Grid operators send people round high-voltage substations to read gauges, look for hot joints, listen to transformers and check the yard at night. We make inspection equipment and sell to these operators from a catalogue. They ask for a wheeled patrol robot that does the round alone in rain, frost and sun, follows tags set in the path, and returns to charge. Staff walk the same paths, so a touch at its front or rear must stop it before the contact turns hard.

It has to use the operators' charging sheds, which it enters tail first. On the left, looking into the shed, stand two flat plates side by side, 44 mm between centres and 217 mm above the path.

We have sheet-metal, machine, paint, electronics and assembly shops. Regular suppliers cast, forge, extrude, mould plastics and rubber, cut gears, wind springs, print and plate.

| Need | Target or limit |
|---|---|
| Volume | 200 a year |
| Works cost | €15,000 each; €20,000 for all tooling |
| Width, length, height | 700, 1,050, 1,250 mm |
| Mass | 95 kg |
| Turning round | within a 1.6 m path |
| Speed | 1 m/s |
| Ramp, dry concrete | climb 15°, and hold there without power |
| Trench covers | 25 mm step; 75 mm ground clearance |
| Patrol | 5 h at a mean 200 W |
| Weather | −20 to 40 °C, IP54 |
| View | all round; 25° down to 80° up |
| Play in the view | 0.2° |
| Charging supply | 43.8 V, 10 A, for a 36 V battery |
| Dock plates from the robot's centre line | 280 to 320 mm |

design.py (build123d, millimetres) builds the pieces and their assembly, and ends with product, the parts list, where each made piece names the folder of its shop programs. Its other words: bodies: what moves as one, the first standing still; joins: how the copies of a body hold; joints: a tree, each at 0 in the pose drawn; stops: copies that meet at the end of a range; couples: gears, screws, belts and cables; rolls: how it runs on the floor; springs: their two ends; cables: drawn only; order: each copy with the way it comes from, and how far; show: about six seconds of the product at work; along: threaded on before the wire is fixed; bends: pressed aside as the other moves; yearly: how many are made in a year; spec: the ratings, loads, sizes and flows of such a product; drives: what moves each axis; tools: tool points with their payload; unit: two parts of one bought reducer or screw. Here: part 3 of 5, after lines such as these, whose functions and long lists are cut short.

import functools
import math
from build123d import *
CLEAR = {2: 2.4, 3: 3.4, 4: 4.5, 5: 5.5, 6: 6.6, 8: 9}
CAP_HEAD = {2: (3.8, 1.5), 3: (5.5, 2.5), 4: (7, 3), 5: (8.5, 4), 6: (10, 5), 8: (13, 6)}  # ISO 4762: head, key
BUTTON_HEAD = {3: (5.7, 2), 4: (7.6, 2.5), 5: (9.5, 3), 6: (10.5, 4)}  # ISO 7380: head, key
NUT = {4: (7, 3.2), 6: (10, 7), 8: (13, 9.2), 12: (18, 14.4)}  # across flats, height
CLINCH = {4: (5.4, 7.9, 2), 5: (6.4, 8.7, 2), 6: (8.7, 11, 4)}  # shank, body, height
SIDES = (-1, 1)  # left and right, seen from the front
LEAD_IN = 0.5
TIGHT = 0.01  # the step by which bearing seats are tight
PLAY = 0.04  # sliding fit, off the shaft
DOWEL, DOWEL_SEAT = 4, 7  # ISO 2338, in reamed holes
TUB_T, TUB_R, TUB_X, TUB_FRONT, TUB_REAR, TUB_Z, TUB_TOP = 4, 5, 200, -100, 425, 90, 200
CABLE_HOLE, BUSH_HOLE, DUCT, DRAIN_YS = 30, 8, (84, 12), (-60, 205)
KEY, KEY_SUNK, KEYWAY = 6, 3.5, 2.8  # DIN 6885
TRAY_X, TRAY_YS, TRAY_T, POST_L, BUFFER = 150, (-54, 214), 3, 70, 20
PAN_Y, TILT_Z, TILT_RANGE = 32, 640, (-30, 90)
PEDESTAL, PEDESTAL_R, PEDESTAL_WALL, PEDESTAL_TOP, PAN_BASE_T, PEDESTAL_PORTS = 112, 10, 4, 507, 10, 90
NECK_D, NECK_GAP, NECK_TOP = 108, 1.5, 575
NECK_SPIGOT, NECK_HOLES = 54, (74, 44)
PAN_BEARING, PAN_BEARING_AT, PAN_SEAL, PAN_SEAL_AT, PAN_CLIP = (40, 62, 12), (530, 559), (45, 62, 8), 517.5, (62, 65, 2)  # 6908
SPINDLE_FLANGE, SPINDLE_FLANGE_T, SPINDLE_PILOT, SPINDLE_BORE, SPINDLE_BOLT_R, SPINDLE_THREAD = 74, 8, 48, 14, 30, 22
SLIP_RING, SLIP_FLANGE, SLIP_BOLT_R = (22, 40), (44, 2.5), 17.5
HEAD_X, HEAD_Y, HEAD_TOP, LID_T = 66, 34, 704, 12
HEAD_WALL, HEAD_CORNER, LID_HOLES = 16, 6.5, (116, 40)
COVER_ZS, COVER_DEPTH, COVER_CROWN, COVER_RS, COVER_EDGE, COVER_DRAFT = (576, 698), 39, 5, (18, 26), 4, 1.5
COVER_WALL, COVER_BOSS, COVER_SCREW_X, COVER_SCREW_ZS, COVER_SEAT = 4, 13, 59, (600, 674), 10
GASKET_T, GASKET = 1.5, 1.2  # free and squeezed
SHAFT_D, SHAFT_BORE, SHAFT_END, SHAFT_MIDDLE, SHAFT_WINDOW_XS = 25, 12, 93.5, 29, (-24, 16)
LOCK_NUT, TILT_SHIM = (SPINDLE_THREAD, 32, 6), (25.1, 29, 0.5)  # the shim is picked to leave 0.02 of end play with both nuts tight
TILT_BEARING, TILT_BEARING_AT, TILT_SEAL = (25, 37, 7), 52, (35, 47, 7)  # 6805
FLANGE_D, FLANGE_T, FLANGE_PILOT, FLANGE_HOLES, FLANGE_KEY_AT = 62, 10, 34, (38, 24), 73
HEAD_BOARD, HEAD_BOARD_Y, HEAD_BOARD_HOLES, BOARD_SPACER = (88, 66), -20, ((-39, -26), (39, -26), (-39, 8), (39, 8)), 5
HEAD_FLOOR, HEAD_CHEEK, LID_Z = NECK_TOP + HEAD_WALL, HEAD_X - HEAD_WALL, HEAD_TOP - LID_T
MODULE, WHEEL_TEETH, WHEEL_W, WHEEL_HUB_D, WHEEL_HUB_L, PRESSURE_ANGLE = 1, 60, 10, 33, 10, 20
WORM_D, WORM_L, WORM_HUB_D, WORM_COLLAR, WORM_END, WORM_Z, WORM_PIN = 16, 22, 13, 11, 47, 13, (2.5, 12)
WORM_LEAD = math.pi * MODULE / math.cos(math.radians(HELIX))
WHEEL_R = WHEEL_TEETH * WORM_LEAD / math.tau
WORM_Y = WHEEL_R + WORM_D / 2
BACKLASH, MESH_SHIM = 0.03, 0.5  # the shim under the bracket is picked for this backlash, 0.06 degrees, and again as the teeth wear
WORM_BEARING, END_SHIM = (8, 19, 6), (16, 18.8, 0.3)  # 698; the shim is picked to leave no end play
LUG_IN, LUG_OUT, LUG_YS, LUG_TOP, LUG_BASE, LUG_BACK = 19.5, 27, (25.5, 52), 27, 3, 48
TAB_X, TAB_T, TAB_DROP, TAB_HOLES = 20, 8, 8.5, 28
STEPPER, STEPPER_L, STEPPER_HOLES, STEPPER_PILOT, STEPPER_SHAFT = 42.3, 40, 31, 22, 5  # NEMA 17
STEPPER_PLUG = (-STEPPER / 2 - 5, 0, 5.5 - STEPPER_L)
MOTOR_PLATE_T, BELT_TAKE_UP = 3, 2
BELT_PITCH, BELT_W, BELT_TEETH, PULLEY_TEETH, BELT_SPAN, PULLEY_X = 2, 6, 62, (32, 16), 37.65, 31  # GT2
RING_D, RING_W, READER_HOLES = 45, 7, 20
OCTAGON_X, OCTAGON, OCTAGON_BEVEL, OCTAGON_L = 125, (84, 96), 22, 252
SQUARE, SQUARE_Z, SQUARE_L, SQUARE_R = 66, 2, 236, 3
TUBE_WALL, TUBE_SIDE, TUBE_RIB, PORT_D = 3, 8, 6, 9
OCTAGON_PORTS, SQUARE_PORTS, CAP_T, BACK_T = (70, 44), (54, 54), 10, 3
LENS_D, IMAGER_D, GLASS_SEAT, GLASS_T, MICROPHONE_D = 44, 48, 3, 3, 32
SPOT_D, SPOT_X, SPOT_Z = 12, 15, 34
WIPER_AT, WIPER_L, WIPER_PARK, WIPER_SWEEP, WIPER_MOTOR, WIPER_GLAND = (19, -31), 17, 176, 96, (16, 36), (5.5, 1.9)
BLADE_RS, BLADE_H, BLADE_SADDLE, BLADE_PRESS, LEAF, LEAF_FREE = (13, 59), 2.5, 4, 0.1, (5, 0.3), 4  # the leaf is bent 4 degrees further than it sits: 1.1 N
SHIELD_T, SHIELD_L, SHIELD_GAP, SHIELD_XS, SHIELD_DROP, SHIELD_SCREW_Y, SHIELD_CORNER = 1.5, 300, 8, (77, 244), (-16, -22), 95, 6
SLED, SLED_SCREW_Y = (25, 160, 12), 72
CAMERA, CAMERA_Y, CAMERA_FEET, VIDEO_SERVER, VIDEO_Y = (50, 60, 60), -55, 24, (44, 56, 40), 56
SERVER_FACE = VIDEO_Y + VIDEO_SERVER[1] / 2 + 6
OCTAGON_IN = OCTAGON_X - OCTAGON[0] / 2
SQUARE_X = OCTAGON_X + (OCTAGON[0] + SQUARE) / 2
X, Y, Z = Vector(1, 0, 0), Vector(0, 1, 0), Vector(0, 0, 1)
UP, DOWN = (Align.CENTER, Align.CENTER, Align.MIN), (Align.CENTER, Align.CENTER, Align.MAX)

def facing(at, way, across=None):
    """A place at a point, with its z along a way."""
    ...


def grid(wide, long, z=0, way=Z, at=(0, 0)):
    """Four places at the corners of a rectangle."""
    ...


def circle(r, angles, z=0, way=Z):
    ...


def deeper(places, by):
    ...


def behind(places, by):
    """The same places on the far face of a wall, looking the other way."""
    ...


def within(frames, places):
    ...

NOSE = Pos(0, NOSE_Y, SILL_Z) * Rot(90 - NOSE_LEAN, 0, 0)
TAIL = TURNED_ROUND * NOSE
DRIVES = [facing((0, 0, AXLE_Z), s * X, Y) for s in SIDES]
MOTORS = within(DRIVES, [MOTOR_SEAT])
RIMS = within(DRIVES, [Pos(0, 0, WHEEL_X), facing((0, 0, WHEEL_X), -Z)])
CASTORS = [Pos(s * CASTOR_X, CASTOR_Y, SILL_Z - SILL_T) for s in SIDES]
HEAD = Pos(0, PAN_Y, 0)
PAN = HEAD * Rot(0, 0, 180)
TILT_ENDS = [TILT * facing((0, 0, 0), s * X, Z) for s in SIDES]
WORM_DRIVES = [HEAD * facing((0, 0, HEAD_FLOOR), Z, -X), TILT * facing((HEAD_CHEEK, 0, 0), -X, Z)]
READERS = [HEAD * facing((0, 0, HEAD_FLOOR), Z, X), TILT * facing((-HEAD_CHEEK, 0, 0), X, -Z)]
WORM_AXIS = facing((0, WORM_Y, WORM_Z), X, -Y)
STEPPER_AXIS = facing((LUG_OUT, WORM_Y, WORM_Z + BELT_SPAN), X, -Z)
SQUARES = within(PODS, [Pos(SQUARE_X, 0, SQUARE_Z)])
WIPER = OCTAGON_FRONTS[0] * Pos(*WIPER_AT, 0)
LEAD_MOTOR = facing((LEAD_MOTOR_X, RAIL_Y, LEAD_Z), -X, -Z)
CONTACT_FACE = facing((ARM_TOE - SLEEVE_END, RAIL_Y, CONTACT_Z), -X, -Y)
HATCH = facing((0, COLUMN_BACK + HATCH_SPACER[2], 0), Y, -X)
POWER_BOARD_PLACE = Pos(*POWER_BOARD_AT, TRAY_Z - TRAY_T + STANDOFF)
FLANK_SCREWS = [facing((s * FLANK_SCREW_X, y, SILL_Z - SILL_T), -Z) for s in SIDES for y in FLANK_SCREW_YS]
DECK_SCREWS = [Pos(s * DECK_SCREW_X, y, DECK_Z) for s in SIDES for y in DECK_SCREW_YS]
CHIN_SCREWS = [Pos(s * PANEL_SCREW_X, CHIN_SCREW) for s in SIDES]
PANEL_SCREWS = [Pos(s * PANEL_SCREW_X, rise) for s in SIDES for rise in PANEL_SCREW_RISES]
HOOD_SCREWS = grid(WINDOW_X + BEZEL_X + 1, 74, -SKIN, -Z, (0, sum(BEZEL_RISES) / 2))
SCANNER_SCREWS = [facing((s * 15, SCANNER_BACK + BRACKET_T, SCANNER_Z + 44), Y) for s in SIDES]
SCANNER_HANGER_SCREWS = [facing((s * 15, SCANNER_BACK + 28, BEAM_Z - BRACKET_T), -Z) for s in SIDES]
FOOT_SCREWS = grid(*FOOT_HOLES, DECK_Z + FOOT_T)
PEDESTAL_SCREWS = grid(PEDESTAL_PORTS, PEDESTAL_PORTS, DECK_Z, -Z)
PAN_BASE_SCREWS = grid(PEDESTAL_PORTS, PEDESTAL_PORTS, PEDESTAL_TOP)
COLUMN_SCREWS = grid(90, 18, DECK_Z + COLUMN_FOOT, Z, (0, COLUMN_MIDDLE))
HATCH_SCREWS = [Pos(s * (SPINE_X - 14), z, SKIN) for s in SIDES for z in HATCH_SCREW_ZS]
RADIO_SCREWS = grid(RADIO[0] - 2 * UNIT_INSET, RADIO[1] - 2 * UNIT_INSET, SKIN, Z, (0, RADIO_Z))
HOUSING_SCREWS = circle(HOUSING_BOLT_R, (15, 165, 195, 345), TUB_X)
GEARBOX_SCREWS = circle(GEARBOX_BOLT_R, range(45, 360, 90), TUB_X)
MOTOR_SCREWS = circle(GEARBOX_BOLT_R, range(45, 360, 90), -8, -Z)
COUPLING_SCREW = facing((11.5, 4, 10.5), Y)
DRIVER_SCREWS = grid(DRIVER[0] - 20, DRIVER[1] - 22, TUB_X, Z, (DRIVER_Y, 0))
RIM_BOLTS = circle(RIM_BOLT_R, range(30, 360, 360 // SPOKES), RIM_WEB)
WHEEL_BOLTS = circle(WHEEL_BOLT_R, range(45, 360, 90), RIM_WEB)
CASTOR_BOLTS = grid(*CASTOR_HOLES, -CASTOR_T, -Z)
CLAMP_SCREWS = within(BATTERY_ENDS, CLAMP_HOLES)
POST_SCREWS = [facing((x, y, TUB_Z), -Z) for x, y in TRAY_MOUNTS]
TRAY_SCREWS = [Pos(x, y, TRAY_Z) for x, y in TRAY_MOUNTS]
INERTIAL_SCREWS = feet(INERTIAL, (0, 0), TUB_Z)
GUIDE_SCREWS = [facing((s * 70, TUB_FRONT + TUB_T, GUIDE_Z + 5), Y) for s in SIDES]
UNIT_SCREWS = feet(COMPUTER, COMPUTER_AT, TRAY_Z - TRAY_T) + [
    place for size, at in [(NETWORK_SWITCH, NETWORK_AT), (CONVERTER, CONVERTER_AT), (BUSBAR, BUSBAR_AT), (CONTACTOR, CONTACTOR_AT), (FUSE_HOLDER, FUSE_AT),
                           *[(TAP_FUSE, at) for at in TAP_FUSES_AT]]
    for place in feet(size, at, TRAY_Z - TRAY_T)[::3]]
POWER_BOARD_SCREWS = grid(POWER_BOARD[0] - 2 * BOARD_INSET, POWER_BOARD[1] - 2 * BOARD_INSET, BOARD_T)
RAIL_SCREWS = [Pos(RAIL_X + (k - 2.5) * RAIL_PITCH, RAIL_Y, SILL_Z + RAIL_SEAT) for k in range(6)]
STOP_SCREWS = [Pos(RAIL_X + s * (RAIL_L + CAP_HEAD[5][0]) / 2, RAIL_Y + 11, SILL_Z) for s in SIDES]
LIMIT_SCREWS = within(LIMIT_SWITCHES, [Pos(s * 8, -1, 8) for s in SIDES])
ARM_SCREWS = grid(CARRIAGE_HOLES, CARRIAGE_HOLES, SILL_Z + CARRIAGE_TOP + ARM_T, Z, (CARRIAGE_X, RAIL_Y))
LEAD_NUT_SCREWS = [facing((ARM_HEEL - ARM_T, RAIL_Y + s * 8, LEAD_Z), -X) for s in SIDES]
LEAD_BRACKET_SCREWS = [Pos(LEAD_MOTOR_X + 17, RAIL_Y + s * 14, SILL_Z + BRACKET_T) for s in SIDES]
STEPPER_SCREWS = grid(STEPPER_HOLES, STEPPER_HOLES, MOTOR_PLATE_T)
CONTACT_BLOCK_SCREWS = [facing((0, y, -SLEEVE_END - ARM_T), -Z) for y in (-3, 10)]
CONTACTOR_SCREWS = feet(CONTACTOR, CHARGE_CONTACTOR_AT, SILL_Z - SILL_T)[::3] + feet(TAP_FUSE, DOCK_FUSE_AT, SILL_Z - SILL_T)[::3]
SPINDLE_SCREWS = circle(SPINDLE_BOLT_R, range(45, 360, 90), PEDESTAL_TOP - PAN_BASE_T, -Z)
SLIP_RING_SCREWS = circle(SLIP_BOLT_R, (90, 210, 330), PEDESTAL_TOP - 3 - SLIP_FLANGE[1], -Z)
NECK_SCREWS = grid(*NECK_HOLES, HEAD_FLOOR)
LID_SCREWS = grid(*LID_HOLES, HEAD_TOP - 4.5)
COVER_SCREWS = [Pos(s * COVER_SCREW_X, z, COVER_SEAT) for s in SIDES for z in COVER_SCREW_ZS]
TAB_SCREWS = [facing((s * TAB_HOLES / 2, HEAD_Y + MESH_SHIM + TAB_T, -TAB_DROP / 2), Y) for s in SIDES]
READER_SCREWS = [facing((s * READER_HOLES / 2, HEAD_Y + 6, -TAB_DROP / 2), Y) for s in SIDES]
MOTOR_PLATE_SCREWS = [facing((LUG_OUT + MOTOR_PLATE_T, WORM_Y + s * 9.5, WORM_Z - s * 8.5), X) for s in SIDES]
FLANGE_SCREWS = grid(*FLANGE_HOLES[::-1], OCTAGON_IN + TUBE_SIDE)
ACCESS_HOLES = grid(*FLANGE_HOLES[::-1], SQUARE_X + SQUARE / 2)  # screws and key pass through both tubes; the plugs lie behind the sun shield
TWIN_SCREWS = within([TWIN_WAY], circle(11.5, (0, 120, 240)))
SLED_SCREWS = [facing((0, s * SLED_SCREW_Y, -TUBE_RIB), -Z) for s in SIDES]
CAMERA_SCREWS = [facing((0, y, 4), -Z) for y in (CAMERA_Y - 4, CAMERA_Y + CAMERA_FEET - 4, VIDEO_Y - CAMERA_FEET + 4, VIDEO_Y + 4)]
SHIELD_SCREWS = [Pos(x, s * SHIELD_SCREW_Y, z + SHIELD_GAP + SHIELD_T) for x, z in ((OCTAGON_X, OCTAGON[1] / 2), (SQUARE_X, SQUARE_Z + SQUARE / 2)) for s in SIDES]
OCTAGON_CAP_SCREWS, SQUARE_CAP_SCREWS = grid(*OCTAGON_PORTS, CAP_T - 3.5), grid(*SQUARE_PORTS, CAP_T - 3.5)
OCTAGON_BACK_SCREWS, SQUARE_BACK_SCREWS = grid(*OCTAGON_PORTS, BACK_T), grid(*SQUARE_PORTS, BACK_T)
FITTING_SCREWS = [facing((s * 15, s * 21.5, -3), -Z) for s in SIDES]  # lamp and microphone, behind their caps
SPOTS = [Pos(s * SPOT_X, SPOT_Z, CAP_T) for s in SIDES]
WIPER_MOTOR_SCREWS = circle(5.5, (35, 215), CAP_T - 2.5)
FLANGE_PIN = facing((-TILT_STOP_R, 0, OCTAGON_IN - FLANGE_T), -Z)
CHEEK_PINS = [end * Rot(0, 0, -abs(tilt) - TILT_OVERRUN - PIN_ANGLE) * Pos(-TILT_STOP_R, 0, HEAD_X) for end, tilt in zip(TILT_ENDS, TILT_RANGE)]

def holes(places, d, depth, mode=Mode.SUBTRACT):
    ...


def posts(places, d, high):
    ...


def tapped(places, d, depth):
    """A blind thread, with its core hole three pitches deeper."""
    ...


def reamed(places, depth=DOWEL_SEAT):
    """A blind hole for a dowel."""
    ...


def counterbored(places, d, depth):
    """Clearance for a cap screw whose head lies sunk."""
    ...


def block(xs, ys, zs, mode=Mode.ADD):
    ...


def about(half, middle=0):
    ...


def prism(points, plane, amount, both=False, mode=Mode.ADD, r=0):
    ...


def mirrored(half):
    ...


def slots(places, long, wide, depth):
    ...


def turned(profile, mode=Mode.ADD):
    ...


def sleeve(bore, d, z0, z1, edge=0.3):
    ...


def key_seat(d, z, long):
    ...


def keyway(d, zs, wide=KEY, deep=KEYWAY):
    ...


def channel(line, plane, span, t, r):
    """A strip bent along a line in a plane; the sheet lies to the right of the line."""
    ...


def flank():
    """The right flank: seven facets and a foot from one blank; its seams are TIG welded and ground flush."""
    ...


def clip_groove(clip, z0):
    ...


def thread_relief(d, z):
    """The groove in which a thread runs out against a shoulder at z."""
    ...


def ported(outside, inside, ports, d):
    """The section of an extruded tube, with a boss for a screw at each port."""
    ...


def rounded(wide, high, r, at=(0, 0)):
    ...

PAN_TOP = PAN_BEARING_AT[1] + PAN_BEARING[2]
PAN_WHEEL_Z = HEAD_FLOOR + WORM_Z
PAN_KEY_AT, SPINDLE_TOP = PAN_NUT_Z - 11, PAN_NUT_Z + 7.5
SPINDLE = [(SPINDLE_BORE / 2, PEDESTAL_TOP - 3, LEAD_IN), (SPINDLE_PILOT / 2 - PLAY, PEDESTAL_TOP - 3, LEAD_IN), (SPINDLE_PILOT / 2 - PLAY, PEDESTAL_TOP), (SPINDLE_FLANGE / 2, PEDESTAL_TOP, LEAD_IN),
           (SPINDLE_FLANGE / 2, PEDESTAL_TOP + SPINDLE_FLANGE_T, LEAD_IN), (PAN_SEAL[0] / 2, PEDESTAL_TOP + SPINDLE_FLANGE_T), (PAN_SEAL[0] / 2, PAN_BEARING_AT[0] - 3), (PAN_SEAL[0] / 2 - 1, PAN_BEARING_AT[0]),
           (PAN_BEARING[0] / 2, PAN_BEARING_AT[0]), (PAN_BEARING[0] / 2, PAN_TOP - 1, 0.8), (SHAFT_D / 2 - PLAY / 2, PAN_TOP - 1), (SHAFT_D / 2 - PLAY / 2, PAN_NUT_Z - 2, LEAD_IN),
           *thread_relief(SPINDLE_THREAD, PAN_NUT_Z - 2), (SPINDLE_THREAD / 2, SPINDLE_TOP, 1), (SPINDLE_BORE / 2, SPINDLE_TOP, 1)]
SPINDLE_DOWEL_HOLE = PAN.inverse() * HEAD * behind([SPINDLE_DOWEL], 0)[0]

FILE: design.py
def make_pan_spindle():
    with BuildPart() as spindle:
        turned(SPINDLE)
        key_seat(SHAFT_D, PAN_KEY_AT, 14)
        holes(deeper(SPINDLE_SCREWS, PAN_BASE_T), 6, SPINDLE_FLANGE_T)
        holes([SPINDLE_DOWEL_HOLE], DOWEL, SPINDLE_FLANGE_T)
        tapped(deeper(SLIP_RING_SCREWS, SLIP_FLANGE[1]), 3, 6.5)
    return spindle.part


NECK_Z, NECK_SEAT = PEDESTAL_TOP + NECK_GAP, PAN_BEARING[1] / 2 - TIGHT  # N7: the C3 bearings keep some play in frost
PAN_CLIP_AT = PAN_BEARING_AT[0] - PAN_CLIP[2]
NECK = [(SPINDLE_FLANGE / 2 + 2, NECK_Z, LEAD_IN), (NECK_D / 2, NECK_Z, 1), (NECK_D / 2, NECK_TOP, 1), (NECK_SPIGOT / 2 - PLAY, NECK_TOP), (NECK_SPIGOT / 2 - PLAY, NECK_TOP + 4, LEAD_IN),
        (23.5, NECK_TOP + 4, LEAD_IN), (23.5, PAN_TOP + 1), (NECK_SEAT - 3, PAN_TOP + 1), (NECK_SEAT - 3, PAN_TOP), (NECK_SEAT, PAN_TOP), *clip_groove((2 * NECK_SEAT, *PAN_CLIP[1:]), PAN_CLIP_AT - 0.1),
        (NECK_SEAT, PAN_SEAL_AT - 1, 0.8), (SPINDLE_FLANGE / 2 + 2, PAN_SEAL_AT - 1)]


def make_neck():
    with BuildPart() as neck:
        turned(NECK)
        tapped(deeper(NECK_SCREWS, HEAD_WALL), 5, 11)
    return neck.part


PAN_SPACER = sleeve(PAN_BEARING[0] + 0.1, 45, PAN_BEARING_AT[0] + PAN_BEARING[2], PAN_BEARING_AT[1])
PAN_COLLAR = sleeve(SHAFT_D, 45, PAN_TOP, PAN_WHEEL_Z - WHEEL_W / 2 - WHEEL_HUB_L)


def make_pan_spacer():
    with BuildPart() as spacer:
        turned(PAN_SPACER)
    return spacer.part


def make_pan_collar():
    with BuildPart() as collar:
        turned(PAN_COLLAR)
    return collar.part


CHEEKS = [facing((s * HEAD_X, 0, TILT_Z), s * X) for s in SIDES]
CHEEK_BORES = (TILT_SEAL[1], HEAD_X - TILT_BEARING_AT - TILT_BEARING[2]), (TILT_BEARING[1], HEAD_X - TILT_BEARING_AT), (TILT_BEARING[1] - 3, HEAD_WALL)
COVER_HOLES = [facing((s * COVER_SCREW_X, HEAD_Y, z), Y) for s in SIDES for z in COVER_SCREW_ZS]
LID_TAPS = deeper(LID_SCREWS, LID_T - 4.5)
BRACKET_TAPS = within([HEAD.inverse()], within(WORM_DRIVES, deeper(TAB_SCREWS, TAB_T + MESH_SHIM)))
READER_TAPS = within([HEAD.inverse()], within(READERS, deeper(READER_SCREWS, 6)))
BOARD_TAPS = [facing((x, y, LID_Z), -Z) for x, y in HEAD_BOARD_HOLES]
CHEEK_PIN_HOLES = within([HEAD.inverse()], CHEEK_PINS)


def make_head_frame():
    with BuildPart() as frame:
        block(about(HEAD_X), about(HEAD_Y), (NECK_TOP, LID_Z))
        prism(mirrored([(HEAD_CHEEK, HEAD_FLOOR), (HEAD_CHEEK, HEAD_TOP)]), Plane.XZ, HEAD_Y, True, Mode.SUBTRACT, HEAD_CORNER)
        holes([Pos(0, 0, HEAD_FLOOR)], NECK_SPIGOT, HEAD_WALL)
        holes(NECK_SCREWS, CLEAR[5], HEAD_WALL)
        for d, depth in CHEEK_BORES:
            holes(CHEEKS, d, depth)
        holes(COVER_HOLES, CLEAR[5], 2 * HEAD_Y)
        tapped(LID_TAPS, 4, 10)
        tapped(BRACKET_TAPS, 4, 9)
        tapped(READER_TAPS, 3, 5)
        reamed(CHEEK_PIN_HOLES)
    return frame.part


def make_head_lid():
    with BuildPart() as lid:
        block(about(HEAD_X), about(HEAD_Y), (LID_Z, HEAD_TOP))
        chamfer(lid.edges().group_by(Axis.Z)[-1], 1.5)
        counterbored(LID_SCREWS, 4, LID_T)
        tapped(BOARD_TAPS, 3, 6.5)
    return lid.part


def cover_body(wall):
    """The bulge of a head cover, a wall's thickness inside its skin."""
    (low, high), deep, lean = COVER_ZS, COVER_DEPTH - wall, math.tan(math.radians(COVER_DRAFT))
    low, high, wide, edge = low + wall, high - wall, HEAD_X - wall, deep - COVER_CROWN
    with BuildSketch(Plane.YZ) as side:
        with BuildLine():
            Polyline((high - edge * lean, edge), (high, 0), (low, 0), (low + edge * lean, edge))
            ThreePointArc((low + edge * lean, edge), ((low + high) / 2, deep), (high - edge * lean, edge))
        make_face()
        for k, r in zip((0, -1), COVER_RS):
            fillet(side.vertices().filter_by(lambda v: abs(v.Y - edge) < 0.01).sort_by(Axis.X)[k], r - wall)
    with BuildPart() as body:
        extrude(side.sketch, HEAD_X, both=True)
        prism(mirrored([(wide, 0), (wide - COVER_DEPTH * lean, COVER_DEPTH)]), Plane.XZ, 2 * HEAD_TOP, True, Mode.INTERSECT)
        rims = [e for e in body.edges() if abs(e.center().X) > wide / 2 and e.center().Z > 0.1]
        fillet(rims, COVER_EDGE if not wall else 2)
    return body.part


def cover_room():
    with BuildPart() as room:
        add(cover_body(COVER_WALL))
        for s in SIDES:  # ribs that carry the screws
            for z in COVER_SCREW_ZS:
                with BuildSketch() as foot:
                    with Locations((s * (COVER_SCREW_X + 10), z)):
                        SlotCenterToCenter(20, COVER_BOSS)
                extrude(amount=COVER_DEPTH, taper=-2, mode=Mode.SUBTRACT)
    return room.part


@functools.cache
def cover_casting():
    with BuildPart() as cover:
        add(cover_body(0))
        add(cover_room(), mode=Mode.SUBTRACT)
    return cover.part


def make_front_cover():
    with BuildPart() as cover:
        add(cover_casting())
        tapped(behind(COVER_SCREWS, COVER_SEAT), 5, 12)
    return cover.part


def make_rear_cover():
    with BuildPart() as cover:
        add(cover_casting())
        counterbored(COVER_SCREWS, 5, COVER_SEAT)
    return cover.part


def make_head_gasket():
    middle, high = (0, sum(COVER_ZS) / 2), COVER_ZS[1] - COVER_ZS[0]
    with BuildPart() as gasket:
        with BuildSketch():
            add(rounded(2 * HEAD_X, high, 1, middle))
            add(rounded(2 * (HEAD_X - COVER_WALL), high - 2 * COVER_WALL, 1, middle), mode=Mode.SUBTRACT)
            with Locations(*[(s * (HEAD_X - COVER_BOSS / 2), z) for s in SIDES for z in COVER_SCREW_ZS]):
                RectangleRounded(COVER_BOSS, COVER_BOSS - 1, 3)
        extrude(amount=-GASKET_T)
        holes(deeper(COVER_SCREWS, COVER_SEAT), CLEAR[5], GASKET_T)
    return gasket.part


TILT_WHEEL_X = HEAD_CHEEK - WORM_Z
TILT_KEYS_AT = (-FLANGE_KEY_AT, TILT_WHEEL_X + 4, FLANGE_KEY_AT)
SHAFT_WINDOW = Rot(0, 0, sum(TILT_RANGE) / 2) * facing((SHAFT_MIDDLE / 2, 0, 0), X, Z)  # looks up in the middle of the range
TILT_SHOULDER = TILT_WHEEL_X - WHEEL_W / 2
FLANGE_FACE = OCTAGON_IN + 3
SHAFT_STEP, SHIM_SEAT = FLANGE_FACE - 2, TILT_SHIM[2] - TILT_BEARING_AT
# A lock nut at each end draws flange and inner ring against a shoulder: through the shim on the left, through the worm wheel on the right. The cheeks' shoulders hold the outer rings.
SHAFT_TIP = [(SHAFT_D / 2 - TIGHT, SHAFT_STEP, LEAD_IN), *thread_relief(SPINDLE_THREAD, SHAFT_STEP), (SPINDLE_THREAD / 2, SHAFT_END, 1), (SHAFT_BORE / 2, SHAFT_END, 1)]
TILT_SHAFT = [*[(r, -z, *edge) for r, z, *edge in SHAFT_TIP[::-1]], (SHAFT_D / 2 - TIGHT, SHIM_SEAT), (SHAFT_MIDDLE / 2, SHIM_SEAT), (SHAFT_MIDDLE / 2, -HEAD_CHEEK),
              (WHEEL_HUB_D / 2, -HEAD_CHEEK, 0.3), (WHEEL_HUB_D / 2, 8 - HEAD_CHEEK, 0.3), (SHAFT_MIDDLE / 2, 8 - HEAD_CHEEK), (SHAFT_MIDDLE / 2, TILT_SHOULDER, 0.3),
              (SHAFT_D / 2 - TIGHT, TILT_SHOULDER), *SHAFT_TIP]


def make_tilt_shaft():
    with BuildPart() as shaft:
        turned(TILT_SHAFT)
        for z in TILT_KEYS_AT:
            key_seat(SHAFT_D, z, 14)
        # Half of the shaft is cut away, so that the leads hang still while it turns, and only twist along its bore.
        window = [(x, s * SHAFT_MIDDLE) for s in SIDES for x in SHAFT_WINDOW_XS[::s]]
        prism(window, Plane(SHAFT_WINDOW), -SHAFT_MIDDLE / 2, mode=Mode.SUBTRACT)
    return shaft.part


FLANGE_NOSE, FLANGE_TAPS = TILT_BEARING_AT + TILT_BEARING[2], deeper(FLANGE_SCREWS, TUBE_SIDE)
FLANGE = [(SHAFT_D / 2, FLANGE_NOSE, 0.3), (SHAFT_MIDDLE / 2, FLANGE_NOSE), (SHAFT_MIDDLE / 2, FLANGE_NOSE + 0.5), (TILT_SEAL[0] / 2, FLANGE_NOSE + 0.5, LEAD_IN), (TILT_SEAL[0] / 2, OCTAGON_IN - FLANGE_T),
          (FLANGE_D / 2, OCTAGON_IN - FLANGE_T, 1), (FLANGE_D / 2, OCTAGON_IN, LEAD_IN), (FLANGE_PILOT / 2 - 0.1, OCTAGON_IN), (FLANGE_PILOT / 2 - 0.1, FLANGE_FACE, LEAD_IN), (SHAFT_D / 2, FLANGE_FACE, LEAD_IN)]


def make_tilt_flange():
    with BuildPart() as flange:
        turned(FLANGE)
        keyway(SHAFT_D, (FLANGE_NOSE, FLANGE_FACE))
        holes(FLANGE_TAPS, 4, FLANGE_T)
        reamed([FLANGE_PIN])
    return flange.part


# ================================================================ worm drive
WHEEL_NOSE, WHEEL_RIM = -WHEEL_W / 2 - WHEEL_HUB_L, WHEEL_R + 1.5 * MODULE
FLANK_SLOPE = math.tan(math.radians(PRESSURE_ANGLE))


def tooth_gap(z):
    """The room that the worm's thread sweeps in the wheel, at z from its middle plane."""
    root = WORM_Y - math.sqrt((WORM_D / 2 + 1.25 * MODULE) ** 2 - z ** 2)

    def reach(side, r, turn):
        y = WORM_Y - r * math.cos(turn)
        thread = side * (WORM_LEAD / 4 + BACKLASH / 2 + (WORM_D / 2 - math.hypot(y, z)) * FLANK_SLOPE) + WORM_LEAD * math.atan2(z, y) / math.tau
        return side * (turn + (thread - r * math.sin(turn)) / WHEEL_R)

    def flank(side):
        radii = [root + (WHEEL_RIM + 0.1 - root) * k / 4 for k in range(5)]
        return [Vector(r, 0, z).rotate(Axis.Z, side * math.degrees(max(reach(side, r, math.acos(root / r) * k / 20) for k in range(-20, 21)))) for r in radii]

    right, left = flank(-1), flank(1)[::-1]
    return Wire([Edge.make_spline(right, parameters=range(5)), Edge.make_line(right[-1], left[0]), Edge.make_spline(left, parameters=range(5)), Edge.make_line(left[-1], right[0])])


def make_worm_wheel():
    """A throated wheel, whose teeth wrap round the worm and bear along a line."""
    gap = Solid.make_loft([tooth_gap(k * (WHEEL_W + 0.4) / 4) for k in range(-2, 3)])
    with BuildPart() as wheel:
        turned([(SHAFT_D / 2, WHEEL_NOSE, 0.3), (SHAFT_MIDDLE / 2, WHEEL_NOSE), (SHAFT_MIDDLE / 2, WHEEL_NOSE + 1), (WHEEL_HUB_D / 2, WHEEL_NOSE + 1, 0.3), (WHEEL_HUB_D / 2, -WHEEL_W / 2),
                (WHEEL_RIM, -WHEEL_W / 2, 1), (WHEEL_RIM, WHEEL_W / 2, 1), (SHAFT_D / 2, WHEEL_W / 2, 0.3)])
        Torus(WORM_Y, WORM_D / 2 - MODULE, mode=Mode.SUBTRACT)
        keyway(SHAFT_D, (WHEEL_NOSE, WHEEL_W / 2))
        with PolarLocations(0, WHEEL_TEETH):
            add(gap, mode=Mode.SUBTRACT)
    return wheel.part


WORM_JOURNAL, WORM_SEATS = WORM_BEARING[0] / 2, (-LUG_IN, LUG_OUT - END_SHIM[2] - WORM_BEARING[2])
WORM_FIT, WORM_TAIL = WORM_JOURNAL + TIGHT / 5, WORM_JOURNAL - TIGHT  # k5 in the worm and the bearings; the pulley slides on
WORM_SHAFT = [(0, -LUG_IN - WORM_BEARING[2]), (WORM_FIT, -LUG_IN - WORM_BEARING[2], LEAD_IN), (WORM_FIT, WORM_SEATS[0]), (WORM_COLLAR / 2, WORM_SEATS[0]), (WORM_COLLAR / 2, -WORM_L / 2),
              (WORM_FIT, -WORM_L / 2), (WORM_FIT, LUG_OUT), (WORM_TAIL, LUG_OUT + 1), (WORM_TAIL, WORM_END, LEAD_IN), (0, WORM_END)]
WORM_FLAT = (PULLEY_X + 1, PULLEY_X + 7)
WORM_PIN_HOLE = facing((WORM_HUB_D / 2, 0, WORM_L / 2 + 5), X)
WORM_BORE_L = LUG_OUT + LUG_IN + WORM_BEARING[2]

def make_worm():
    start, root, deep = -5.5 * WORM_LEAD, WORM_D / 2 - 1.25 * MODULE, 2.35 * MODULE
    groove = WORM_LEAD / 2 - 2.5 * MODULE * FLANK_SLOPE  # its width at the root
    section = Face(Wire.make_polygon([(root + up, 0, start + s * (groove / 2 + up * FLANK_SLOPE)) for s, up in ((-1, 0), (-1, deep), (1, deep), (1, 0))]))
    turn = Solid.sweep(section, Wire([Edge.make_helix(WORM_LEAD, WORM_LEAD, WORM_D / 2, (0, 0, start))]), is_frenet=True)
    with BuildPart() as worm:
        turned([(WORM_JOURNAL, -WORM_L / 2, LEAD_IN), (WORM_D / 2 + MODULE, -WORM_L / 2, 1.5), (WORM_D / 2 + MODULE, WORM_L / 2, 1.5), (WORM_HUB_D / 2, WORM_L / 2),
                (WORM_HUB_D / 2, WORM_SEATS[1], 1), (WORM_JOURNAL, WORM_SEATS[1], 0.3)])
        for k in range(1, 10):
            add(Pos(0, 0, k * WORM_LEAD) * turn, mode=Mode.SUBTRACT)
        holes([WORM_PIN_HOLE], WORM_PIN[0], WORM_HUB_D)
    return worm.part


def make_worm_shaft():
    with BuildPart() as shaft:
        turned(WORM_SHAFT)
        block((WORM_JOURNAL - 0.5, WORM_D), about(WORM_D), WORM_FLAT, Mode.SUBTRACT)  # for the pulley's set screw
        holes([WORM_PIN_HOLE], WORM_PIN[0], WORM_HUB_D)
    return shaft.part


def make_mesh_shim():
    with BuildPart() as shim:  # one of a set from 0.3 to 0.7, in steps of 0.05
        block(about(TAB_X), (HEAD_Y, HEAD_Y + MESH_SHIM), (-TAB_DROP, 0))
        holes(deeper(TAB_SCREWS, TAB_T), CLEAR[4], MESH_SHIM)
    return shim.part


def make_worm_bracket():
    with BuildPart() as bracket:
        block(about(LUG_OUT), LUG_YS, (0, LUG_TOP))
        prism(mirrored([(LUG_IN, 0), (LUG_IN, LUG_BACK)]), Plane.XY.offset(LUG_BASE), LUG_TOP, mode=Mode.SUBTRACT, r=4.5)
        block(about(TAB_X), (HEAD_Y + MESH_SHIM, HEAD_Y + MESH_SHIM + TAB_T), (-TAB_DROP, 0))
        holes(deeper([WORM_AXIS], -LUG_OUT), WORM_BEARING[1], WORM_BORE_L)  # H7: the outer rings slide in
        holes(deeper([WORM_AXIS], -LUG_OUT), WORM_BEARING[1] - 3, 2 * LUG_OUT)
        holes(TAB_SCREWS, CLEAR[4], TAB_T)
        tapped(deeper(MOTOR_PLATE_SCREWS, MOTOR_PLATE_T), 3, 9)
    return bracket.part


def make_motor_plate():
    top = WORM_Z + BELT_SPAN + STEPPER / 2
    with BuildPart() as plate:
        prism([(WORM_Y + y, z) for y, z in mirrored([(14.5, 0), (14.5, LUG_TOP - 4), (21.5, LUG_TOP + 3), (21.5, top)])], Plane.YZ.offset(LUG_OUT), MOTOR_PLATE_T, r=2)
        holes(deeper([WORM_AXIS], -LUG_OUT - MOTOR_PLATE_T), WORM_BEARING[1] - 3, MOTOR_PLATE_T)
        holes(MOTOR_PLATE_SCREWS, CLEAR[3], MOTOR_PLATE_T)
        slots(within([STEPPER_AXIS], STEPPER_SCREWS), CLEAR[3] + BELT_TAKE_UP, CLEAR[3], MOTOR_PLATE_T)  # the motor slides to tighten the belt
        slots(deeper([STEPPER_AXIS], -MOTOR_PLATE_T), STEPPER_PILOT + 0.4 + BELT_TAKE_UP, STEPPER_PILOT + 0.4, MOTOR_PLATE_T)
    return plate.part


def make_stepper():
    with BuildPart() as stator:
        Box(STEPPER, STEPPER, STEPPER_L, align=DOWN)
        chamfer(stator.edges().filter_by(Axis.Z), 4.5)
        posts([Pos()], STEPPER_PILOT, 2)
        block((STEPPER_PLUG[0], 0), about(7), about(3.5, STEPPER_PLUG[2]))  # keyed plug
        holes([Pos(0, 0, 2)], STEPPER_SHAFT + 0.2, STEPPER_L - 0.8)
        holes(deeper(STEPPER_SCREWS, MOTOR_PLATE_T), 3, 4.5)
    return stator.part


def make_stepper_shaft():
    with BuildPart() as shaft:
        turned([(0, 3 - STEPPER_L), (STEPPER_SHAFT / 2, 3 - STEPPER_L), (STEPPER_SHAFT / 2, 20, 0.3), (0, 20)])
        block((STEPPER_SHAFT / 2 - 0.5, STEPPER_SHAFT), about(STEPPER_SHAFT), (5, 20), Mode.SUBTRACT)
    return shaft.part


def pitch_radius(teeth):
    return teeth * BELT_PITCH / (2 * math.pi)


PULLEY_HUBS, PULLEY_BORES, PULLEY_SCREW_Z = (17, 14), (WORM_BEARING[0], STEPPER_SHAFT), 4


def make_pulley(k):
    """A flanged GT2 pulley: the worm's (0) or the motor's (1)."""
    r = pitch_radius(PULLEY_TEETH[k]) - 0.254
    with BuildPart() as pulley:
        turned([(PULLEY_BORES[k] / 2, 0), (PULLEY_HUBS[k] / 2, 0), (PULLEY_HUBS[k] / 2, 7), (r + 2, 7), (r + 2, 8), (r, 8), (r, 15), (r + 2, 15), (r + 2, 16), (PULLEY_BORES[k] / 2, 16)])
        with Locations((0, 0, 8)), PolarLocations(r - 0.15, PULLEY_TEETH[k]):
            Cylinder(0.6, 7, align=UP, mode=Mode.SUBTRACT)
        holes([facing((PULLEY_HUBS[k] / 2, 0, PULLEY_SCREW_Z), X)], 3, PULLEY_HUBS[k] / 2)
    return pulley.part


def make_belt():
    """The belt's cords and back, round the worm's pulley at the origin and the motor's along x."""
    def loop(out):
        (r0, r1), lean = [pitch_radius(n) + out for n in PULLEY_TEETH], math.asin((pitch_radius(PULLEY_TEETH[0]) - pitch_radius(PULLEY_TEETH[1])) / BELT_SPAN)
        a, b = (r0 * math.sin(lean), r0 * math.cos(lean)), (BELT_SPAN + r1 * math.sin(lean), r1 * math.cos(lean))
        with BuildSketch() as sketch:
            with BuildLine():
                Line(a, b)
                ThreePointArc(b, (BELT_SPAN + r1, 0), (b[0], -b[1]))
                Line((b[0], -b[1]), (a[0], -a[1]))
                ThreePointArc((a[0], -a[1]), (-r0, 0), a)
            make_face()
        return sketch.sketch
    with BuildPart() as belt:
        extrude(loop(0.5) - loop(-0.254), BELT_W / 2, both=True)
    return belt.part


def make_encoder_ring():
    with BuildPart() as ring:
        turned(sleeve(WHEEL_HUB_D + 0.05, RING_D, 0.5, 0.5 + RING_W))
    return ring.part


def make_encoder_reader():
    with BuildPart() as reader:
        block(about(14), (HEAD_Y, HEAD_Y + 6), (-TAB_DROP + 1, RING_W))
        block(about(7), (RING_D / 2 + 0.3, HEAD_Y), (0.5, RING_W))
        holes(READER_SCREWS, CLEAR[3], 6)
    return reader.part


def make_slip_ring():
    top = PEDESTAL_TOP - 3
    with BuildPart() as stator:
        turned([(4.1, top), (SLIP_FLANGE[0] / 2, top), (SLIP_FLANGE[0] / 2, top - SLIP_FLANGE[1]), (SLIP_RING[0] / 2, top - SLIP_FLANGE[1]), (SLIP_RING[0] / 2, top - SLIP_RING[1], 1),
                (0, top - SLIP_RING[1]), (0, top - SLIP_RING[1] + 3), (8.1, top - SLIP_RING[1] + 3), (8.1, top - 4), (4.1, top - 4)])
        holes(SLIP_RING_SCREWS, CLEAR[3], SLIP_FLANGE[1])
    return stator.part


def make_slip_ring_rotor():
    with BuildPart() as rotor:
        posts([Pos(0, 0, PEDESTAL_TOP - SLIP_RING[1] + 0.1)], 8, SLIP_RING[1] + 6)
        posts([Pos(0, 0, PEDESTAL_TOP - SLIP_RING[1] + 0.1)], 16, SLIP_RING[1] - 7.2)  # the stack of rings; its leads turn it
    return rotor.part


# ================================================================ sensor housings
def octagon(wide, high, bevel, at=(0, 0)):
    with BuildSketch() as sketch:
        with Locations(at):
            Rectangle(wide, high)
        chamfer(sketch.vertices(), bevel)
        fillet(sketch.vertices(), 3)
    return sketch.sketch


def octagon_section():
    """x points away from the head; the inboard wall is thick for the flange's screws."""
    with BuildSketch() as room:
        add(octagon(OCTAGON[0] - 2 * TUBE_WALL, OCTAGON[1] - 2 * TUBE_WALL, OCTAGON_BEVEL - 0.6 * TUBE_WALL))
        with Locations((-OCTAGON[0] / 2, 0)):
            Rectangle(2 * TUBE_SIDE, OCTAGON[1], mode=Mode.SUBTRACT)
        with GridLocations(1, OCTAGON[1], 1, 2):
            Rectangle(SLED[0] + 1, 2 * TUBE_RIB, mode=Mode.SUBTRACT)
    return ported(octagon(*OCTAGON, OCTAGON_BEVEL), room.sketch, OCTAGON_PORTS, PORT_D + 1)


def square_section():
    room = SQUARE - 2 * TUBE_WALL
    return ported(rounded(SQUARE, SQUARE, SQUARE_R), rounded(room - 3, room - 3, 1, (1.5, -1.5)), SQUARE_PORTS, PORT_D)


def end_ports(ports, long):
    return within([facing((0, s * long / 2, 0), s * Y) for s in SIDES], grid(*ports))


FLANGE_SEAT = facing((-OCTAGON[0] / 2, 0, 0), -X, Z)
SEAT_HOLES = within([FLANGE_SEAT], grid(*FLANGE_HOLES[::-1]))
OCTAGON_ACCESS = behind(SEAT_HOLES, OCTAGON[0])
SQUARE_ACCESS = within([SQUARES[1].inverse() * TILT_ENDS[1]], ACCESS_HOLES)
OCTAGON_TAPS = {"ends": end_ports(OCTAGON_PORTS, OCTAGON_L), "shield": [Pos(0, s * SHIELD_SCREW_Y, OCTAGON[1] / 2) for s in SIDES]}
OCTAGON_HOLES = within([Pos(-OCTAGON_X, 0, 0)], TWIN_SCREWS) + within([Pos(0, 0, TUBE_RIB - OCTAGON[1] / 2)], SLED_SCREWS)
SQUARE_TAPS = {"ends": end_ports(SQUARE_PORTS, SQUARE_L), "twin": within([Pos(-SQUARE_X, 0, -SQUARE_Z)], deeper(TWIN_SCREWS, TUBE_WALL)), "shield": [Pos(0, s * SHIELD_SCREW_Y, SQUARE / 2) for s in SIDES]}


def make_octagon_tube():
    with BuildPart() as tube:
        extrude(Plane.XZ * octagon_section(), OCTAGON_L / 2, both=True)
        tapped(OCTAGON_TAPS["ends"], 3, 10)
        holes(SEAT_HOLES, CLEAR[4], TUBE_SIDE)
        holes(OCTAGON_ACCESS, BUSH_HOLE, TUBE_RIB)
        holes(OCTAGON_TAPS["shield"], 4, TUBE_RIB)
        holes(OCTAGON_HOLES, CLEAR[4], TUBE_RIB)
        holes([FLANGE_SEAT], FLANGE_PILOT, TUBE_SIDE + LEAD_IN)
        holes([FLANGE_SEAT], BUSH_HOLE, OCTAGON[0])
    return tube.part


def make_square_tube():
    with BuildPart() as tube:
        extrude(Plane.XZ * square_section(), SQUARE_L / 2, both=True)
        tapped(SQUARE_TAPS["ends"], 3, 10)
        holes(SQUARE_TAPS["twin"] + SQUARE_TAPS["shield"], 4, TUBE_RIB)
        holes([facing((-SQUARE / 2, 0, -SQUARE_Z), -X)], BUSH_HOLE, TUBE_RIB)
        holes(SQUARE_ACCESS, BUSH_HOLE, SQUARE)
    return tube.part


def window(d):
    """An opening with a seat in which the glass lies flush."""
    holes([Pos(0, 0, CAP_T)], d, CAP_T)
    holes([Pos(0, 0, CAP_T)], d + GLASS_SEAT + 0.2, GLASS_T)


def octagon_cap():
    extrude(octagon(*OCTAGON, OCTAGON_BEVEL), CAP_T)
    counterbored(OCTAGON_CAP_SCREWS, 3, CAP_T)


def square_cap():
    extrude(rounded(SQUARE, SQUARE, SQUARE_R), CAP_T)
    counterbored(SQUARE_CAP_SCREWS, 3, CAP_T)
    tapped(deeper(FITTING_SCREWS, 3), 3, 4.5)


def make_camera_cap():
    with BuildPart() as cap:
        octagon_cap()
        window(LENS_D)
        holes(SPOTS, SPOT_D, CAP_T)
        holes([Pos(*WIPER_AT, CAP_T)], CLEAR[3], CAP_T)
        holes([facing((*WIPER_AT, 0), -Z)], *WIPER_GLAND)  # the motor shuts an O-ring in here
        counterbored(within([Pos(*WIPER_AT)], WIPER_MOTOR_SCREWS), 2, CAP_T)
    return cap.part


def make_imager_cap():
    with BuildPart() as cap:
        octagon_cap()
        window(IMAGER_D)
    return cap.part


def make_lamp_cap():
    with BuildPart() as cap:
        square_cap()
        window(LENS_D)
    return cap.part


def make_microphone_cap():
    with BuildPart() as cap:
        square_cap()
        holes([Pos(0, 0, CAP_T)], MICROPHONE_D + 0.2, CAP_T)
    return cap.part


def make_octagon_back():
    with BuildPart() as back:
        extrude(octagon(*OCTAGON, OCTAGON_BEVEL), BACK_T)
        holes(OCTAGON_BACK_SCREWS, CLEAR[3], BACK_T)
    return back.part


def make_square_back():
    with BuildPart() as back:
        extrude(rounded(SQUARE, SQUARE, SQUARE_R), BACK_T)
        holes(SQUARE_BACK_SCREWS, CLEAR[3], BACK_T)
    return back.part


def make_octagon_gasket():
    room = octagon(OCTAGON[0] - 2 * TUBE_WALL, OCTAGON[1] - 2 * TUBE_WALL, OCTAGON_BEVEL - 0.6 * TUBE_WALL)
    with BuildPart() as gasket:
        extrude(ported(octagon(*OCTAGON, OCTAGON_BEVEL), room, OCTAGON_PORTS, PORT_D + 1), GASKET_T, -Z)
        holes(grid(*OCTAGON_PORTS), CLEAR[3], GASKET_T)
    return gasket.part


def make_square_gasket():
    room = SQUARE - 2 * TUBE_WALL
    with BuildPart() as gasket:
        extrude(ported(rounded(SQUARE, SQUARE, SQUARE_R), rounded(room, room, 1), SQUARE_PORTS, PORT_D + 1), GASKET_T, -Z)
        holes(grid(*SQUARE_PORTS), CLEAR[3], GASKET_T)
    return gasket.part


def make_sun_shield():
    high, low, flat = OCTAGON[1] / 2 + SHIELD_GAP + SHIELD_T, SQUARE_Z + SQUARE / 2 + SHIELD_GAP + SHIELD_T, OCTAGON[0] / 2 - OCTAGON_BEVEL + 2
    line = [(SHIELD_XS[0], SHIELD_DROP[0]), (SHIELD_XS[0], high - OCTAGON_X + flat + SHIELD_XS[0]), (OCTAGON_X - flat, high), (OCTAGON_X + flat, high),
            (OCTAGON_X + flat + 1.4 * (high - low), low), (SHIELD_XS[1], low), (SHIELD_XS[1], SHIELD_DROP[1])]
    with BuildPart() as shield:
        channel(line, Plane.XZ, about(SHIELD_L / 2), SHIELD_T, 2)
        fillet(shield.edges().filter_by(Axis.X).filter_by(lambda e: e.center().Z < 0), SHIELD_CORNER)
        holes(SHIELD_SCREWS, CLEAR[4], SHIELD_T)
        x, z = line[1]
        prism([(x - 4, -OCTAGON[1]), (x + 9, -OCTAGON[1]), (x + 9, z - 1), (x - 4, z + 12)], Plane.XZ, FLANGE_D / 2 + 3, True, Mode.SUBTRACT)  # clears the flange
    return shield.part


def make_sled():
    with BuildPart() as sled:
        block(about(SLED[0] / 2), about(SLED[1] / 2), (0, SLED[2]))
        holes(deeper(SLED_SCREWS, TUBE_RIB), 4, SLED[2])
        counterbored(CAMERA_SCREWS, 3, SLED[2])
    return sled.part


def sled_feet(k):
    return deeper(CAMERA_SCREWS[k:k + 2], SLED[2] - 4)


def make_camera(lens):
    with BuildPart() as camera:
        block(about(CAMERA[0] / 2), about(CAMERA[1] / 2, CAMERA_Y), (SLED[2], SLED[2] + CAMERA[2]))
        fillet(camera.edges().filter_by(Axis.Y), 5)
        front = facing((0, 2 - OCTAGON_L / 2, SLED[2] + CAMERA[2] / 2), -Y)
        holes([front], lens, OCTAGON_L / 2 + CAMERA_Y, Mode.ADD)
        holes([front], lens - 6, 3)
        holes(sled_feet(0), 3, 6)
    return camera.part


def make_video_server():
    with BuildPart() as case:
        with Locations((0, VIDEO_Y, SLED[2])):
            Box(*VIDEO_SERVER, align=UP)
        block(about(VIDEO_SERVER[0] / 2 - 1), (VIDEO_Y, SERVER_FACE), (SLED[2] + 8, SLED[2] + VIDEO_SERVER[2] - 3))  # keyed sockets, facing the back plate
        holes(sled_feet(2), 3, 6)
    return case.part


def fitting_flange():
    """The flange by which lamp and microphone hang behind their caps."""
    holes([Pos()], 46, 3, Mode.ADD)
    holes(FITTING_SCREWS, 8, 3, Mode.ADD)
    holes(FITTING_SCREWS, CLEAR[3], 3)


def make_lamp():
    with BuildPart() as lamp:
        fitting_flange()
        for z in range(-3, -45, -6):  # cooling fins
            holes([Pos(0, 0, z)], 42, 3, Mode.ADD)
        holes([Pos()], 24, 45, Mode.ADD)
        posts([Pos()] + circle(13.5, range(0, 360, 60)), 12, 5)  # seven lenses
    return lamp.part


def make_microphone():
    with BuildPart() as microphone:
        fitting_flange()
        turned([(0, -36), (MICROPHONE_D / 2, -36), (MICROPHONE_D / 2, CAP_T, 1.5), (0, CAP_T)])
    return microphone.part


def make_glass(d):
    with BuildPart() as glass:
        holes([Pos(0, 0, CAP_T)], d + GLASS_SEAT, GLASS_T, Mode.ADD)
    return glass.part


def make_spot_lamp():
    with BuildPart() as lamp:
        turned([(0, -18), (SPOT_D / 2 - 0.05, -18, LEAD_IN), (SPOT_D / 2 - 0.05, 0), (4.5, 0), (4.5, -1), (0, -1)])
    return lamp.part


def make_wiper_motor():
    with BuildPart() as case:
        holes([Pos()], *WIPER_MOTOR, Mode.ADD)
        holes([Pos()], 3.2, 10)
        holes(deeper(WIPER_MOTOR_SCREWS, CAP_T - 2.5), 2, 4)
    return case.part


WIPER_ZS, BLADE_MIDDLE = (CAP_T + 3.5, CAP_T + 8.5), sum(BLADE_RS) / 2
WIPER_SET_SCREW = facing((-5, 0, sum(WIPER_ZS) / 2), -X)
LEAF_SCREWS = [Pos(x, 0, WIPER_ZS[1] + LEAF[1]) for x in (8, 13.5)]


def make_wiper_shaft():
    with BuildPart() as shaft:
        turned([(0, -9.9), (1.5, -9.9), (1.5, WIPER_ZS[1] + 0.5, 0.3), (0, WIPER_ZS[1] + 0.5)])
        block((-2, -1), about(2), (WIPER_ZS[0] - 0.5, WIPER_ZS[1] + 0.5), Mode.SUBTRACT)
    return shaft.part


def make_wiper_seal():
    with BuildPart() as ring:
        Torus(2.25, 0.75)
    return ring.part


def make_wiper_arm():
    with BuildPart() as arm:
        with BuildSketch(Plane.XY.offset(WIPER_ZS[0])) as plan:
            Circle(5)
            with Locations((WIPER_L / 2, 0)):
                RectangleRounded(WIPER_L, LEAF[0], 1)
            fillet(plan.vertices().filter_by(lambda v: 1 < v.X < 10), 3.5)
        extrude(amount=WIPER_ZS[1] - WIPER_ZS[0])
        holes([Pos(0, 0, WIPER_ZS[1])], 3, WIPER_ZS[1])
        holes([WIPER_SET_SCREW] + deeper(LEAF_SCREWS, LEAF[1]), 2, 5)
    return arm.part


def make_wiper_spring():
    """A cranked leaf that presses on the middle of the blade."""
    low, high = CAP_T + BLADE_SADDLE, WIPER_ZS[1]
    with BuildPart() as leaf:
        channel([(BLADE_MIDDLE + 4, low), (BLADE_MIDDLE - 5, low), (WIPER_L + 2, high), (4.5, high)], Plane.XZ, about(LEAF[0] / 2), LEAF[1], 2)
        holes(LEAF_SCREWS, CLEAR[2], LEAF[1])
    return leaf.part


def make_wiper_blade():
    with BuildPart() as blade:
        prism(mirrored([(1.5, CAP_T + BLADE_H), (0.3, CAP_T - BLADE_PRESS)]), Plane.YZ.offset(BLADE_RS[0]), BLADE_RS[1] - BLADE_RS[0])
        block(about(4, BLADE_MIDDLE), about(LEAF[0] / 2), (CAP_T + BLADE_H, CAP_T + BLADE_SADDLE))
    return blade.part


# ================================================================ standard parts
def shank(d, long):
    return [(d / 2, -long, 0.12 * d), (0, -long)]


def hexagon(flats, z0, z1, mode=Mode.ADD):
    with BuildSketch(Plane.XY.offset(z0)) as sketch:
        RegularPolygon(flats / 2, 6, major_radius=False)
    extrude(sketch.sketch, z1 - z0, mode=mode)


def make_cap_screw(d, long):
    head, key = CAP_HEAD[d]
    with BuildPart() as screw:
        turned([(0, d), (head / 2, d, 0.08 * d), (head / 2, 0), (d / 2, 0), *shank(d, long)])
        hexagon(key, 0.45 * d, d, Mode.SUBTRACT)
    return screw.part


def make_button_screw(d, long):
    head, key = BUTTON_HEAD[d]
    with BuildPart() as screw:
        turned([(0, 0.55 * d), (0.65 * key, 0.55 * d), (0.45 * head, 0.22 * d), (head / 2, 0.08 * d), (head / 2, 0), (d / 2, 0), *shank(d, long)])
        hexagon(key, 0.2 * d, d, Mode.SUBTRACT)
    return screw.part


def make_countersunk_screw(d, long):
    with BuildPart() as screw:
        turned([(0, 0), (1.12 * d, 0), (d / 2, -0.62 * d), *shank(d, long)])
        hexagon(BUTTON_HEAD[d][1], -0.4 * d, 0, Mode.SUBTRACT)
    return screw.part


def make_set_screw(d, long):
    with BuildPart() as screw:
        turned([(0, 0), (d / 2, 0), *shank(d, long)])
        hexagon(0.45 * d, -0.4 * long, 0, Mode.SUBTRACT)
    return screw.part


def make_tapping_screw(d, long):
    with BuildPart() as screw:
        turned([(0, 2.4), (2.75, 2.4, 1), (2.75, 0), (d / 2, 0), (d / 2, 2.3 - long), (0.3, -long), (0, -long)])
    return screw.part


def make_nut(d):
    flats, high = NUT[d]
    with BuildPart() as nut:
        hexagon(flats, 0, high if d == 4 else 0.75 * high)
        posts([Pos()], 0.92 * flats, high)
        holes([Pos(0, 0, high)], d, high)
    return nut.part


def make_clinch_nut(d):
    neck, body, high = CLINCH[d]
    with BuildPart() as nut:
        turned([(d / 2, -0.9), (neck / 2, -0.9), (neck / 2, 0), (body / 2, 0), (body / 2, high), (d / 2, high)])
    return nut.part


def make_cable_bush():
    with BuildPart() as bush:
        turned([(2, -9), (BUSH_HOLE / 2 + 0.3, -9, 1), (BUSH_HOLE / 2 + 0.3, 0), (6, 0), (6, 1.5, LEAD_IN), (2, 1.5, LEAD_IN)])
    return bush.part


def make_access_plug(grip=0.5):
    with BuildPart() as plug:
        turned([(0, -6), (BUSH_HOLE / 2 + grip, -6, 1), (BUSH_HOLE / 2 + grip, 0), (6, 0), (6, 1.5, LEAD_IN), (0, 1.5)])
    return plug.part


def make_drain_valve():
    with BuildPart() as valve:
        turned([(2.5, -TUB_T), (BUSH_HOLE / 2 + 0.3, -TUB_T, 1), (BUSH_HOLE / 2 + 0.3, 0), (6, 0), (6, 1.5), (3.5, 1.5), (1, 6), (0.2, 6), (2.5, 1)])
    return valve.part


def make_pin(d, long):
    with BuildPart() as pin:
        turned([(0, 0), (d / 2, 0, 0.1 * d), (d / 2, long, 0.1 * d), (0, long)])
    return pin.part


def make_ring(bore, d, long, edge=0.2):
    """A washer, spacer or standoff."""
    with BuildPart() as ring:
        turned(sleeve(bore, d, 0, long, edge))
    return ring.part


def make_round_nut(bore, d, long):
    with BuildPart() as nut:
        turned(sleeve(bore, d, 0, long))
        with PolarLocations(d / 2, 4):
            Box(2.4, 3, 2 * long, mode=Mode.SUBTRACT)
    return nut.part


def make_key(long):
    with BuildPart() as key:
        with BuildSketch():
            SlotOverall(long, KEY)
        extrude(amount=KEY)
    return key.part


def bearing_land(size):
    return size[0] / 2 + 0.16 * (size[1] - size[0])


def make_inner_ring(size):
    with BuildPart() as ring:
        turned([(size[0] / 2, 0, 0.3), (bearing_land(size), 0), (bearing_land(size), size[2]), (size[0] / 2, size[2], 0.3)])
    return ring.part


def make_outer_ring(size):
    """The outer ring with the balls and both seals."""
    land, lip, r, wide = bearing_land(size) + 0.1, size[1] / 2 - 0.14 * (size[1] - size[0]), size[1] / 2, size[2]
    with BuildPart() as ring:
        turned([(land, 0.4), (lip, 0.4), (lip, 0), (r, 0, 0.3), (r, wide, 0.3), (lip, wide), (lip, wide - 0.4), (land, wide - 0.4)])
    return ring.part


def make_shaft_seal(size):
    r, room, wide = size[0] / 2, (size[1] - size[0]) / 2, size[2]
    case = [(0.93, 0), (1, 0.1), (1, 0.9), (0.93, 1), (0.76, 1), (0.72, 0.95), (0.72, 0.28)]
    lip = [(0.3, 0.28), (0.25, 0.42), (0.36, 0.8), (0.3, 0.95), (0.23, 0.95), (0, 0.72), (0, 0.68), (0.205, 0.28), (0.22, 0)]
    with BuildPart() as seal:
        turned([(r + a * room, b * wide) for a, b in case] + [(r + a * wide, b * wide) for a, b in lip])
    return seal.part


def make_circlip(clip):
    bore, groove, t = clip
    with BuildPart() as ring:
        posts([Pos()], groove, t)
        holes([Pos(0, -0.8, t)], bore - 4.6, t)
        block(about(3.6), (-groove, 0), (0, t), Mode.SUBTRACT)
    return ring.part


def make_post():
    with BuildPart() as post:
        hexagon(10, 0, POST_L)
        holes([facing((0, 0, 0), -Z), Pos(0, 0, POST_L)], 6, 20)
    return post.part


def make_buffer():
    with BuildPart() as buffer:
        turned([(0, BUFFER - 6), (3, BUFFER - 6), (3, BUFFER), (BUFFER / 2, BUFFER), (BUFFER / 2, 0), (3, 0), *shank(6, 18)])
    return buffer.part


# ================================================================ fasteners: standard, thread, length, places
WHEELS = RIMS[::2]
PULLEYS = [within(WORM_DRIVES, [WORM_AXIS * Pos(0, 0, PULLEY_X)]), within(WORM_DRIVES, [STEPPER_AXIS * Pos(0, 0, PULLEY_X - LUG_OUT) * Rot(0, 0, 90)])]
STEPPERS = within(WORM_DRIVES, [STEPPER_AXIS])
WIPER_ARM = WIPER * Rot(0, 0, WIPER_PARK)
SCREWS = {
    "Flank screw": ("ISO7380", 5, 10, FLANK_SCREWS),
    "Deck screw": ("ISO7380", 4, 10, DECK_SCREWS),
    "Panel screw": ("ISO7380", 4, 10, within([NOSE, TAIL], CHIN_SCREWS + PANEL_SCREWS)),
    "Hood screw": ("TAPPING", 2.9, 9.5, within([NOSE], HOOD_SCREWS)),
    "Scanner screw": ("ISO4762", 4, 10, SCANNER_SCREWS),
    "Hanger screw": ("ISO4762", 5, 12, SCANNER_HANGER_SCREWS),
    "Column screw": ("ISO4762", 6, 25, COLUMN_SCREWS),
    "Hatch screw": ("ISO7380", 4, 10, within([HATCH], HATCH_SCREWS)),
    "Radio screw": ("ISO7380", 4, 8, within([HATCH], RADIO_SCREWS)),
    "Housing screw": ("ISO4762", 6, 16, within(DRIVES, HOUSING_SCREWS)),
    "Gearbox screw": ("ISO4762", 5, 55, within(DRIVES, GEARBOX_SCREWS)),
    "Motor screw": ("ISO4762", 5, 20, within(MOTORS, MOTOR_SCREWS)),
    "Coupling screw": ("ISO4762", 4, 14, within(MOTORS, [COUPLING_SCREW])),
    "Driver screw": ("ISO7380", 4, 10, within(DRIVES, DRIVER_SCREWS)),
    "Rim bolt": ("ISO4762", 6, 20, within(WHEELS, RIM_BOLTS)),
    "Wheel bolt": ("ISO4762", 8, 20, within(WHEELS, WHEEL_BOLTS)),
    "Castor bolt": ("ISO4762", 8, 20, within(CASTORS, CASTOR_BOLTS)),
    "Clamp screw": ("ISO4762", 6, 12, CLAMP_SCREWS),
    "Post screw": ("ISO7380", 6, 16, POST_SCREWS),
    "Tray screw": ("ISO7380", 6, 8, TRAY_SCREWS),
    "Inertial unit screw": ("ISO7380", 4, 10, INERTIAL_SCREWS),
    "Guide screw": ("ISO7380", 4, 10, GUIDE_SCREWS),
    "Unit screw": ("ISO7380", 4, 10, UNIT_SCREWS),
    "Power board screw": ("ISO4762", 3, 8, within([POWER_BOARD_PLACE], POWER_BOARD_SCREWS)),
    "Rail screw": ("ISO4762", 3, 8, RAIL_SCREWS),
    "Stop screw": ("ISO4762", 5, 8, STOP_SCREWS),
    "Limit switch screw": ("ISO7380", 3, 12, LIMIT_SCREWS),
    "Lead bracket screw": ("ISO4762", 4, 8, LEAD_BRACKET_SCREWS),
    "Lead motor screw": ("ISO4762", 3, 6, within([LEAD_MOTOR], STEPPER_SCREWS)),
    "Arm screw": ("ISO4762", 3, 6, ARM_SCREWS),
    "Lead nut screw": ("ISO4762", 3, 6, LEAD_NUT_SCREWS),
    "Block screw": ("ISO4762", 4, 14, within([CONTACT_FACE], CONTACT_BLOCK_SCREWS)),
    "Contactor screw": ("ISO7380", 4, 12, CONTACTOR_SCREWS),
    "Foot screw": ("ISO4762", 8, 20, within([HEAD], FOOT_SCREWS)),
    "Pedestal screw": ("ISO10642", 5, 20, within([HEAD], PEDESTAL_SCREWS)),
    "Pan base screw": ("ISO4762", 5, 20, within([HEAD], PAN_BASE_SCREWS)),
    "Spindle screw": ("ISO4762", 6, 16, within([PAN], SPINDLE_SCREWS)),
    "Slip ring screw": ("ISO4762", 3, 8, within([PAN], SLIP_RING_SCREWS)),
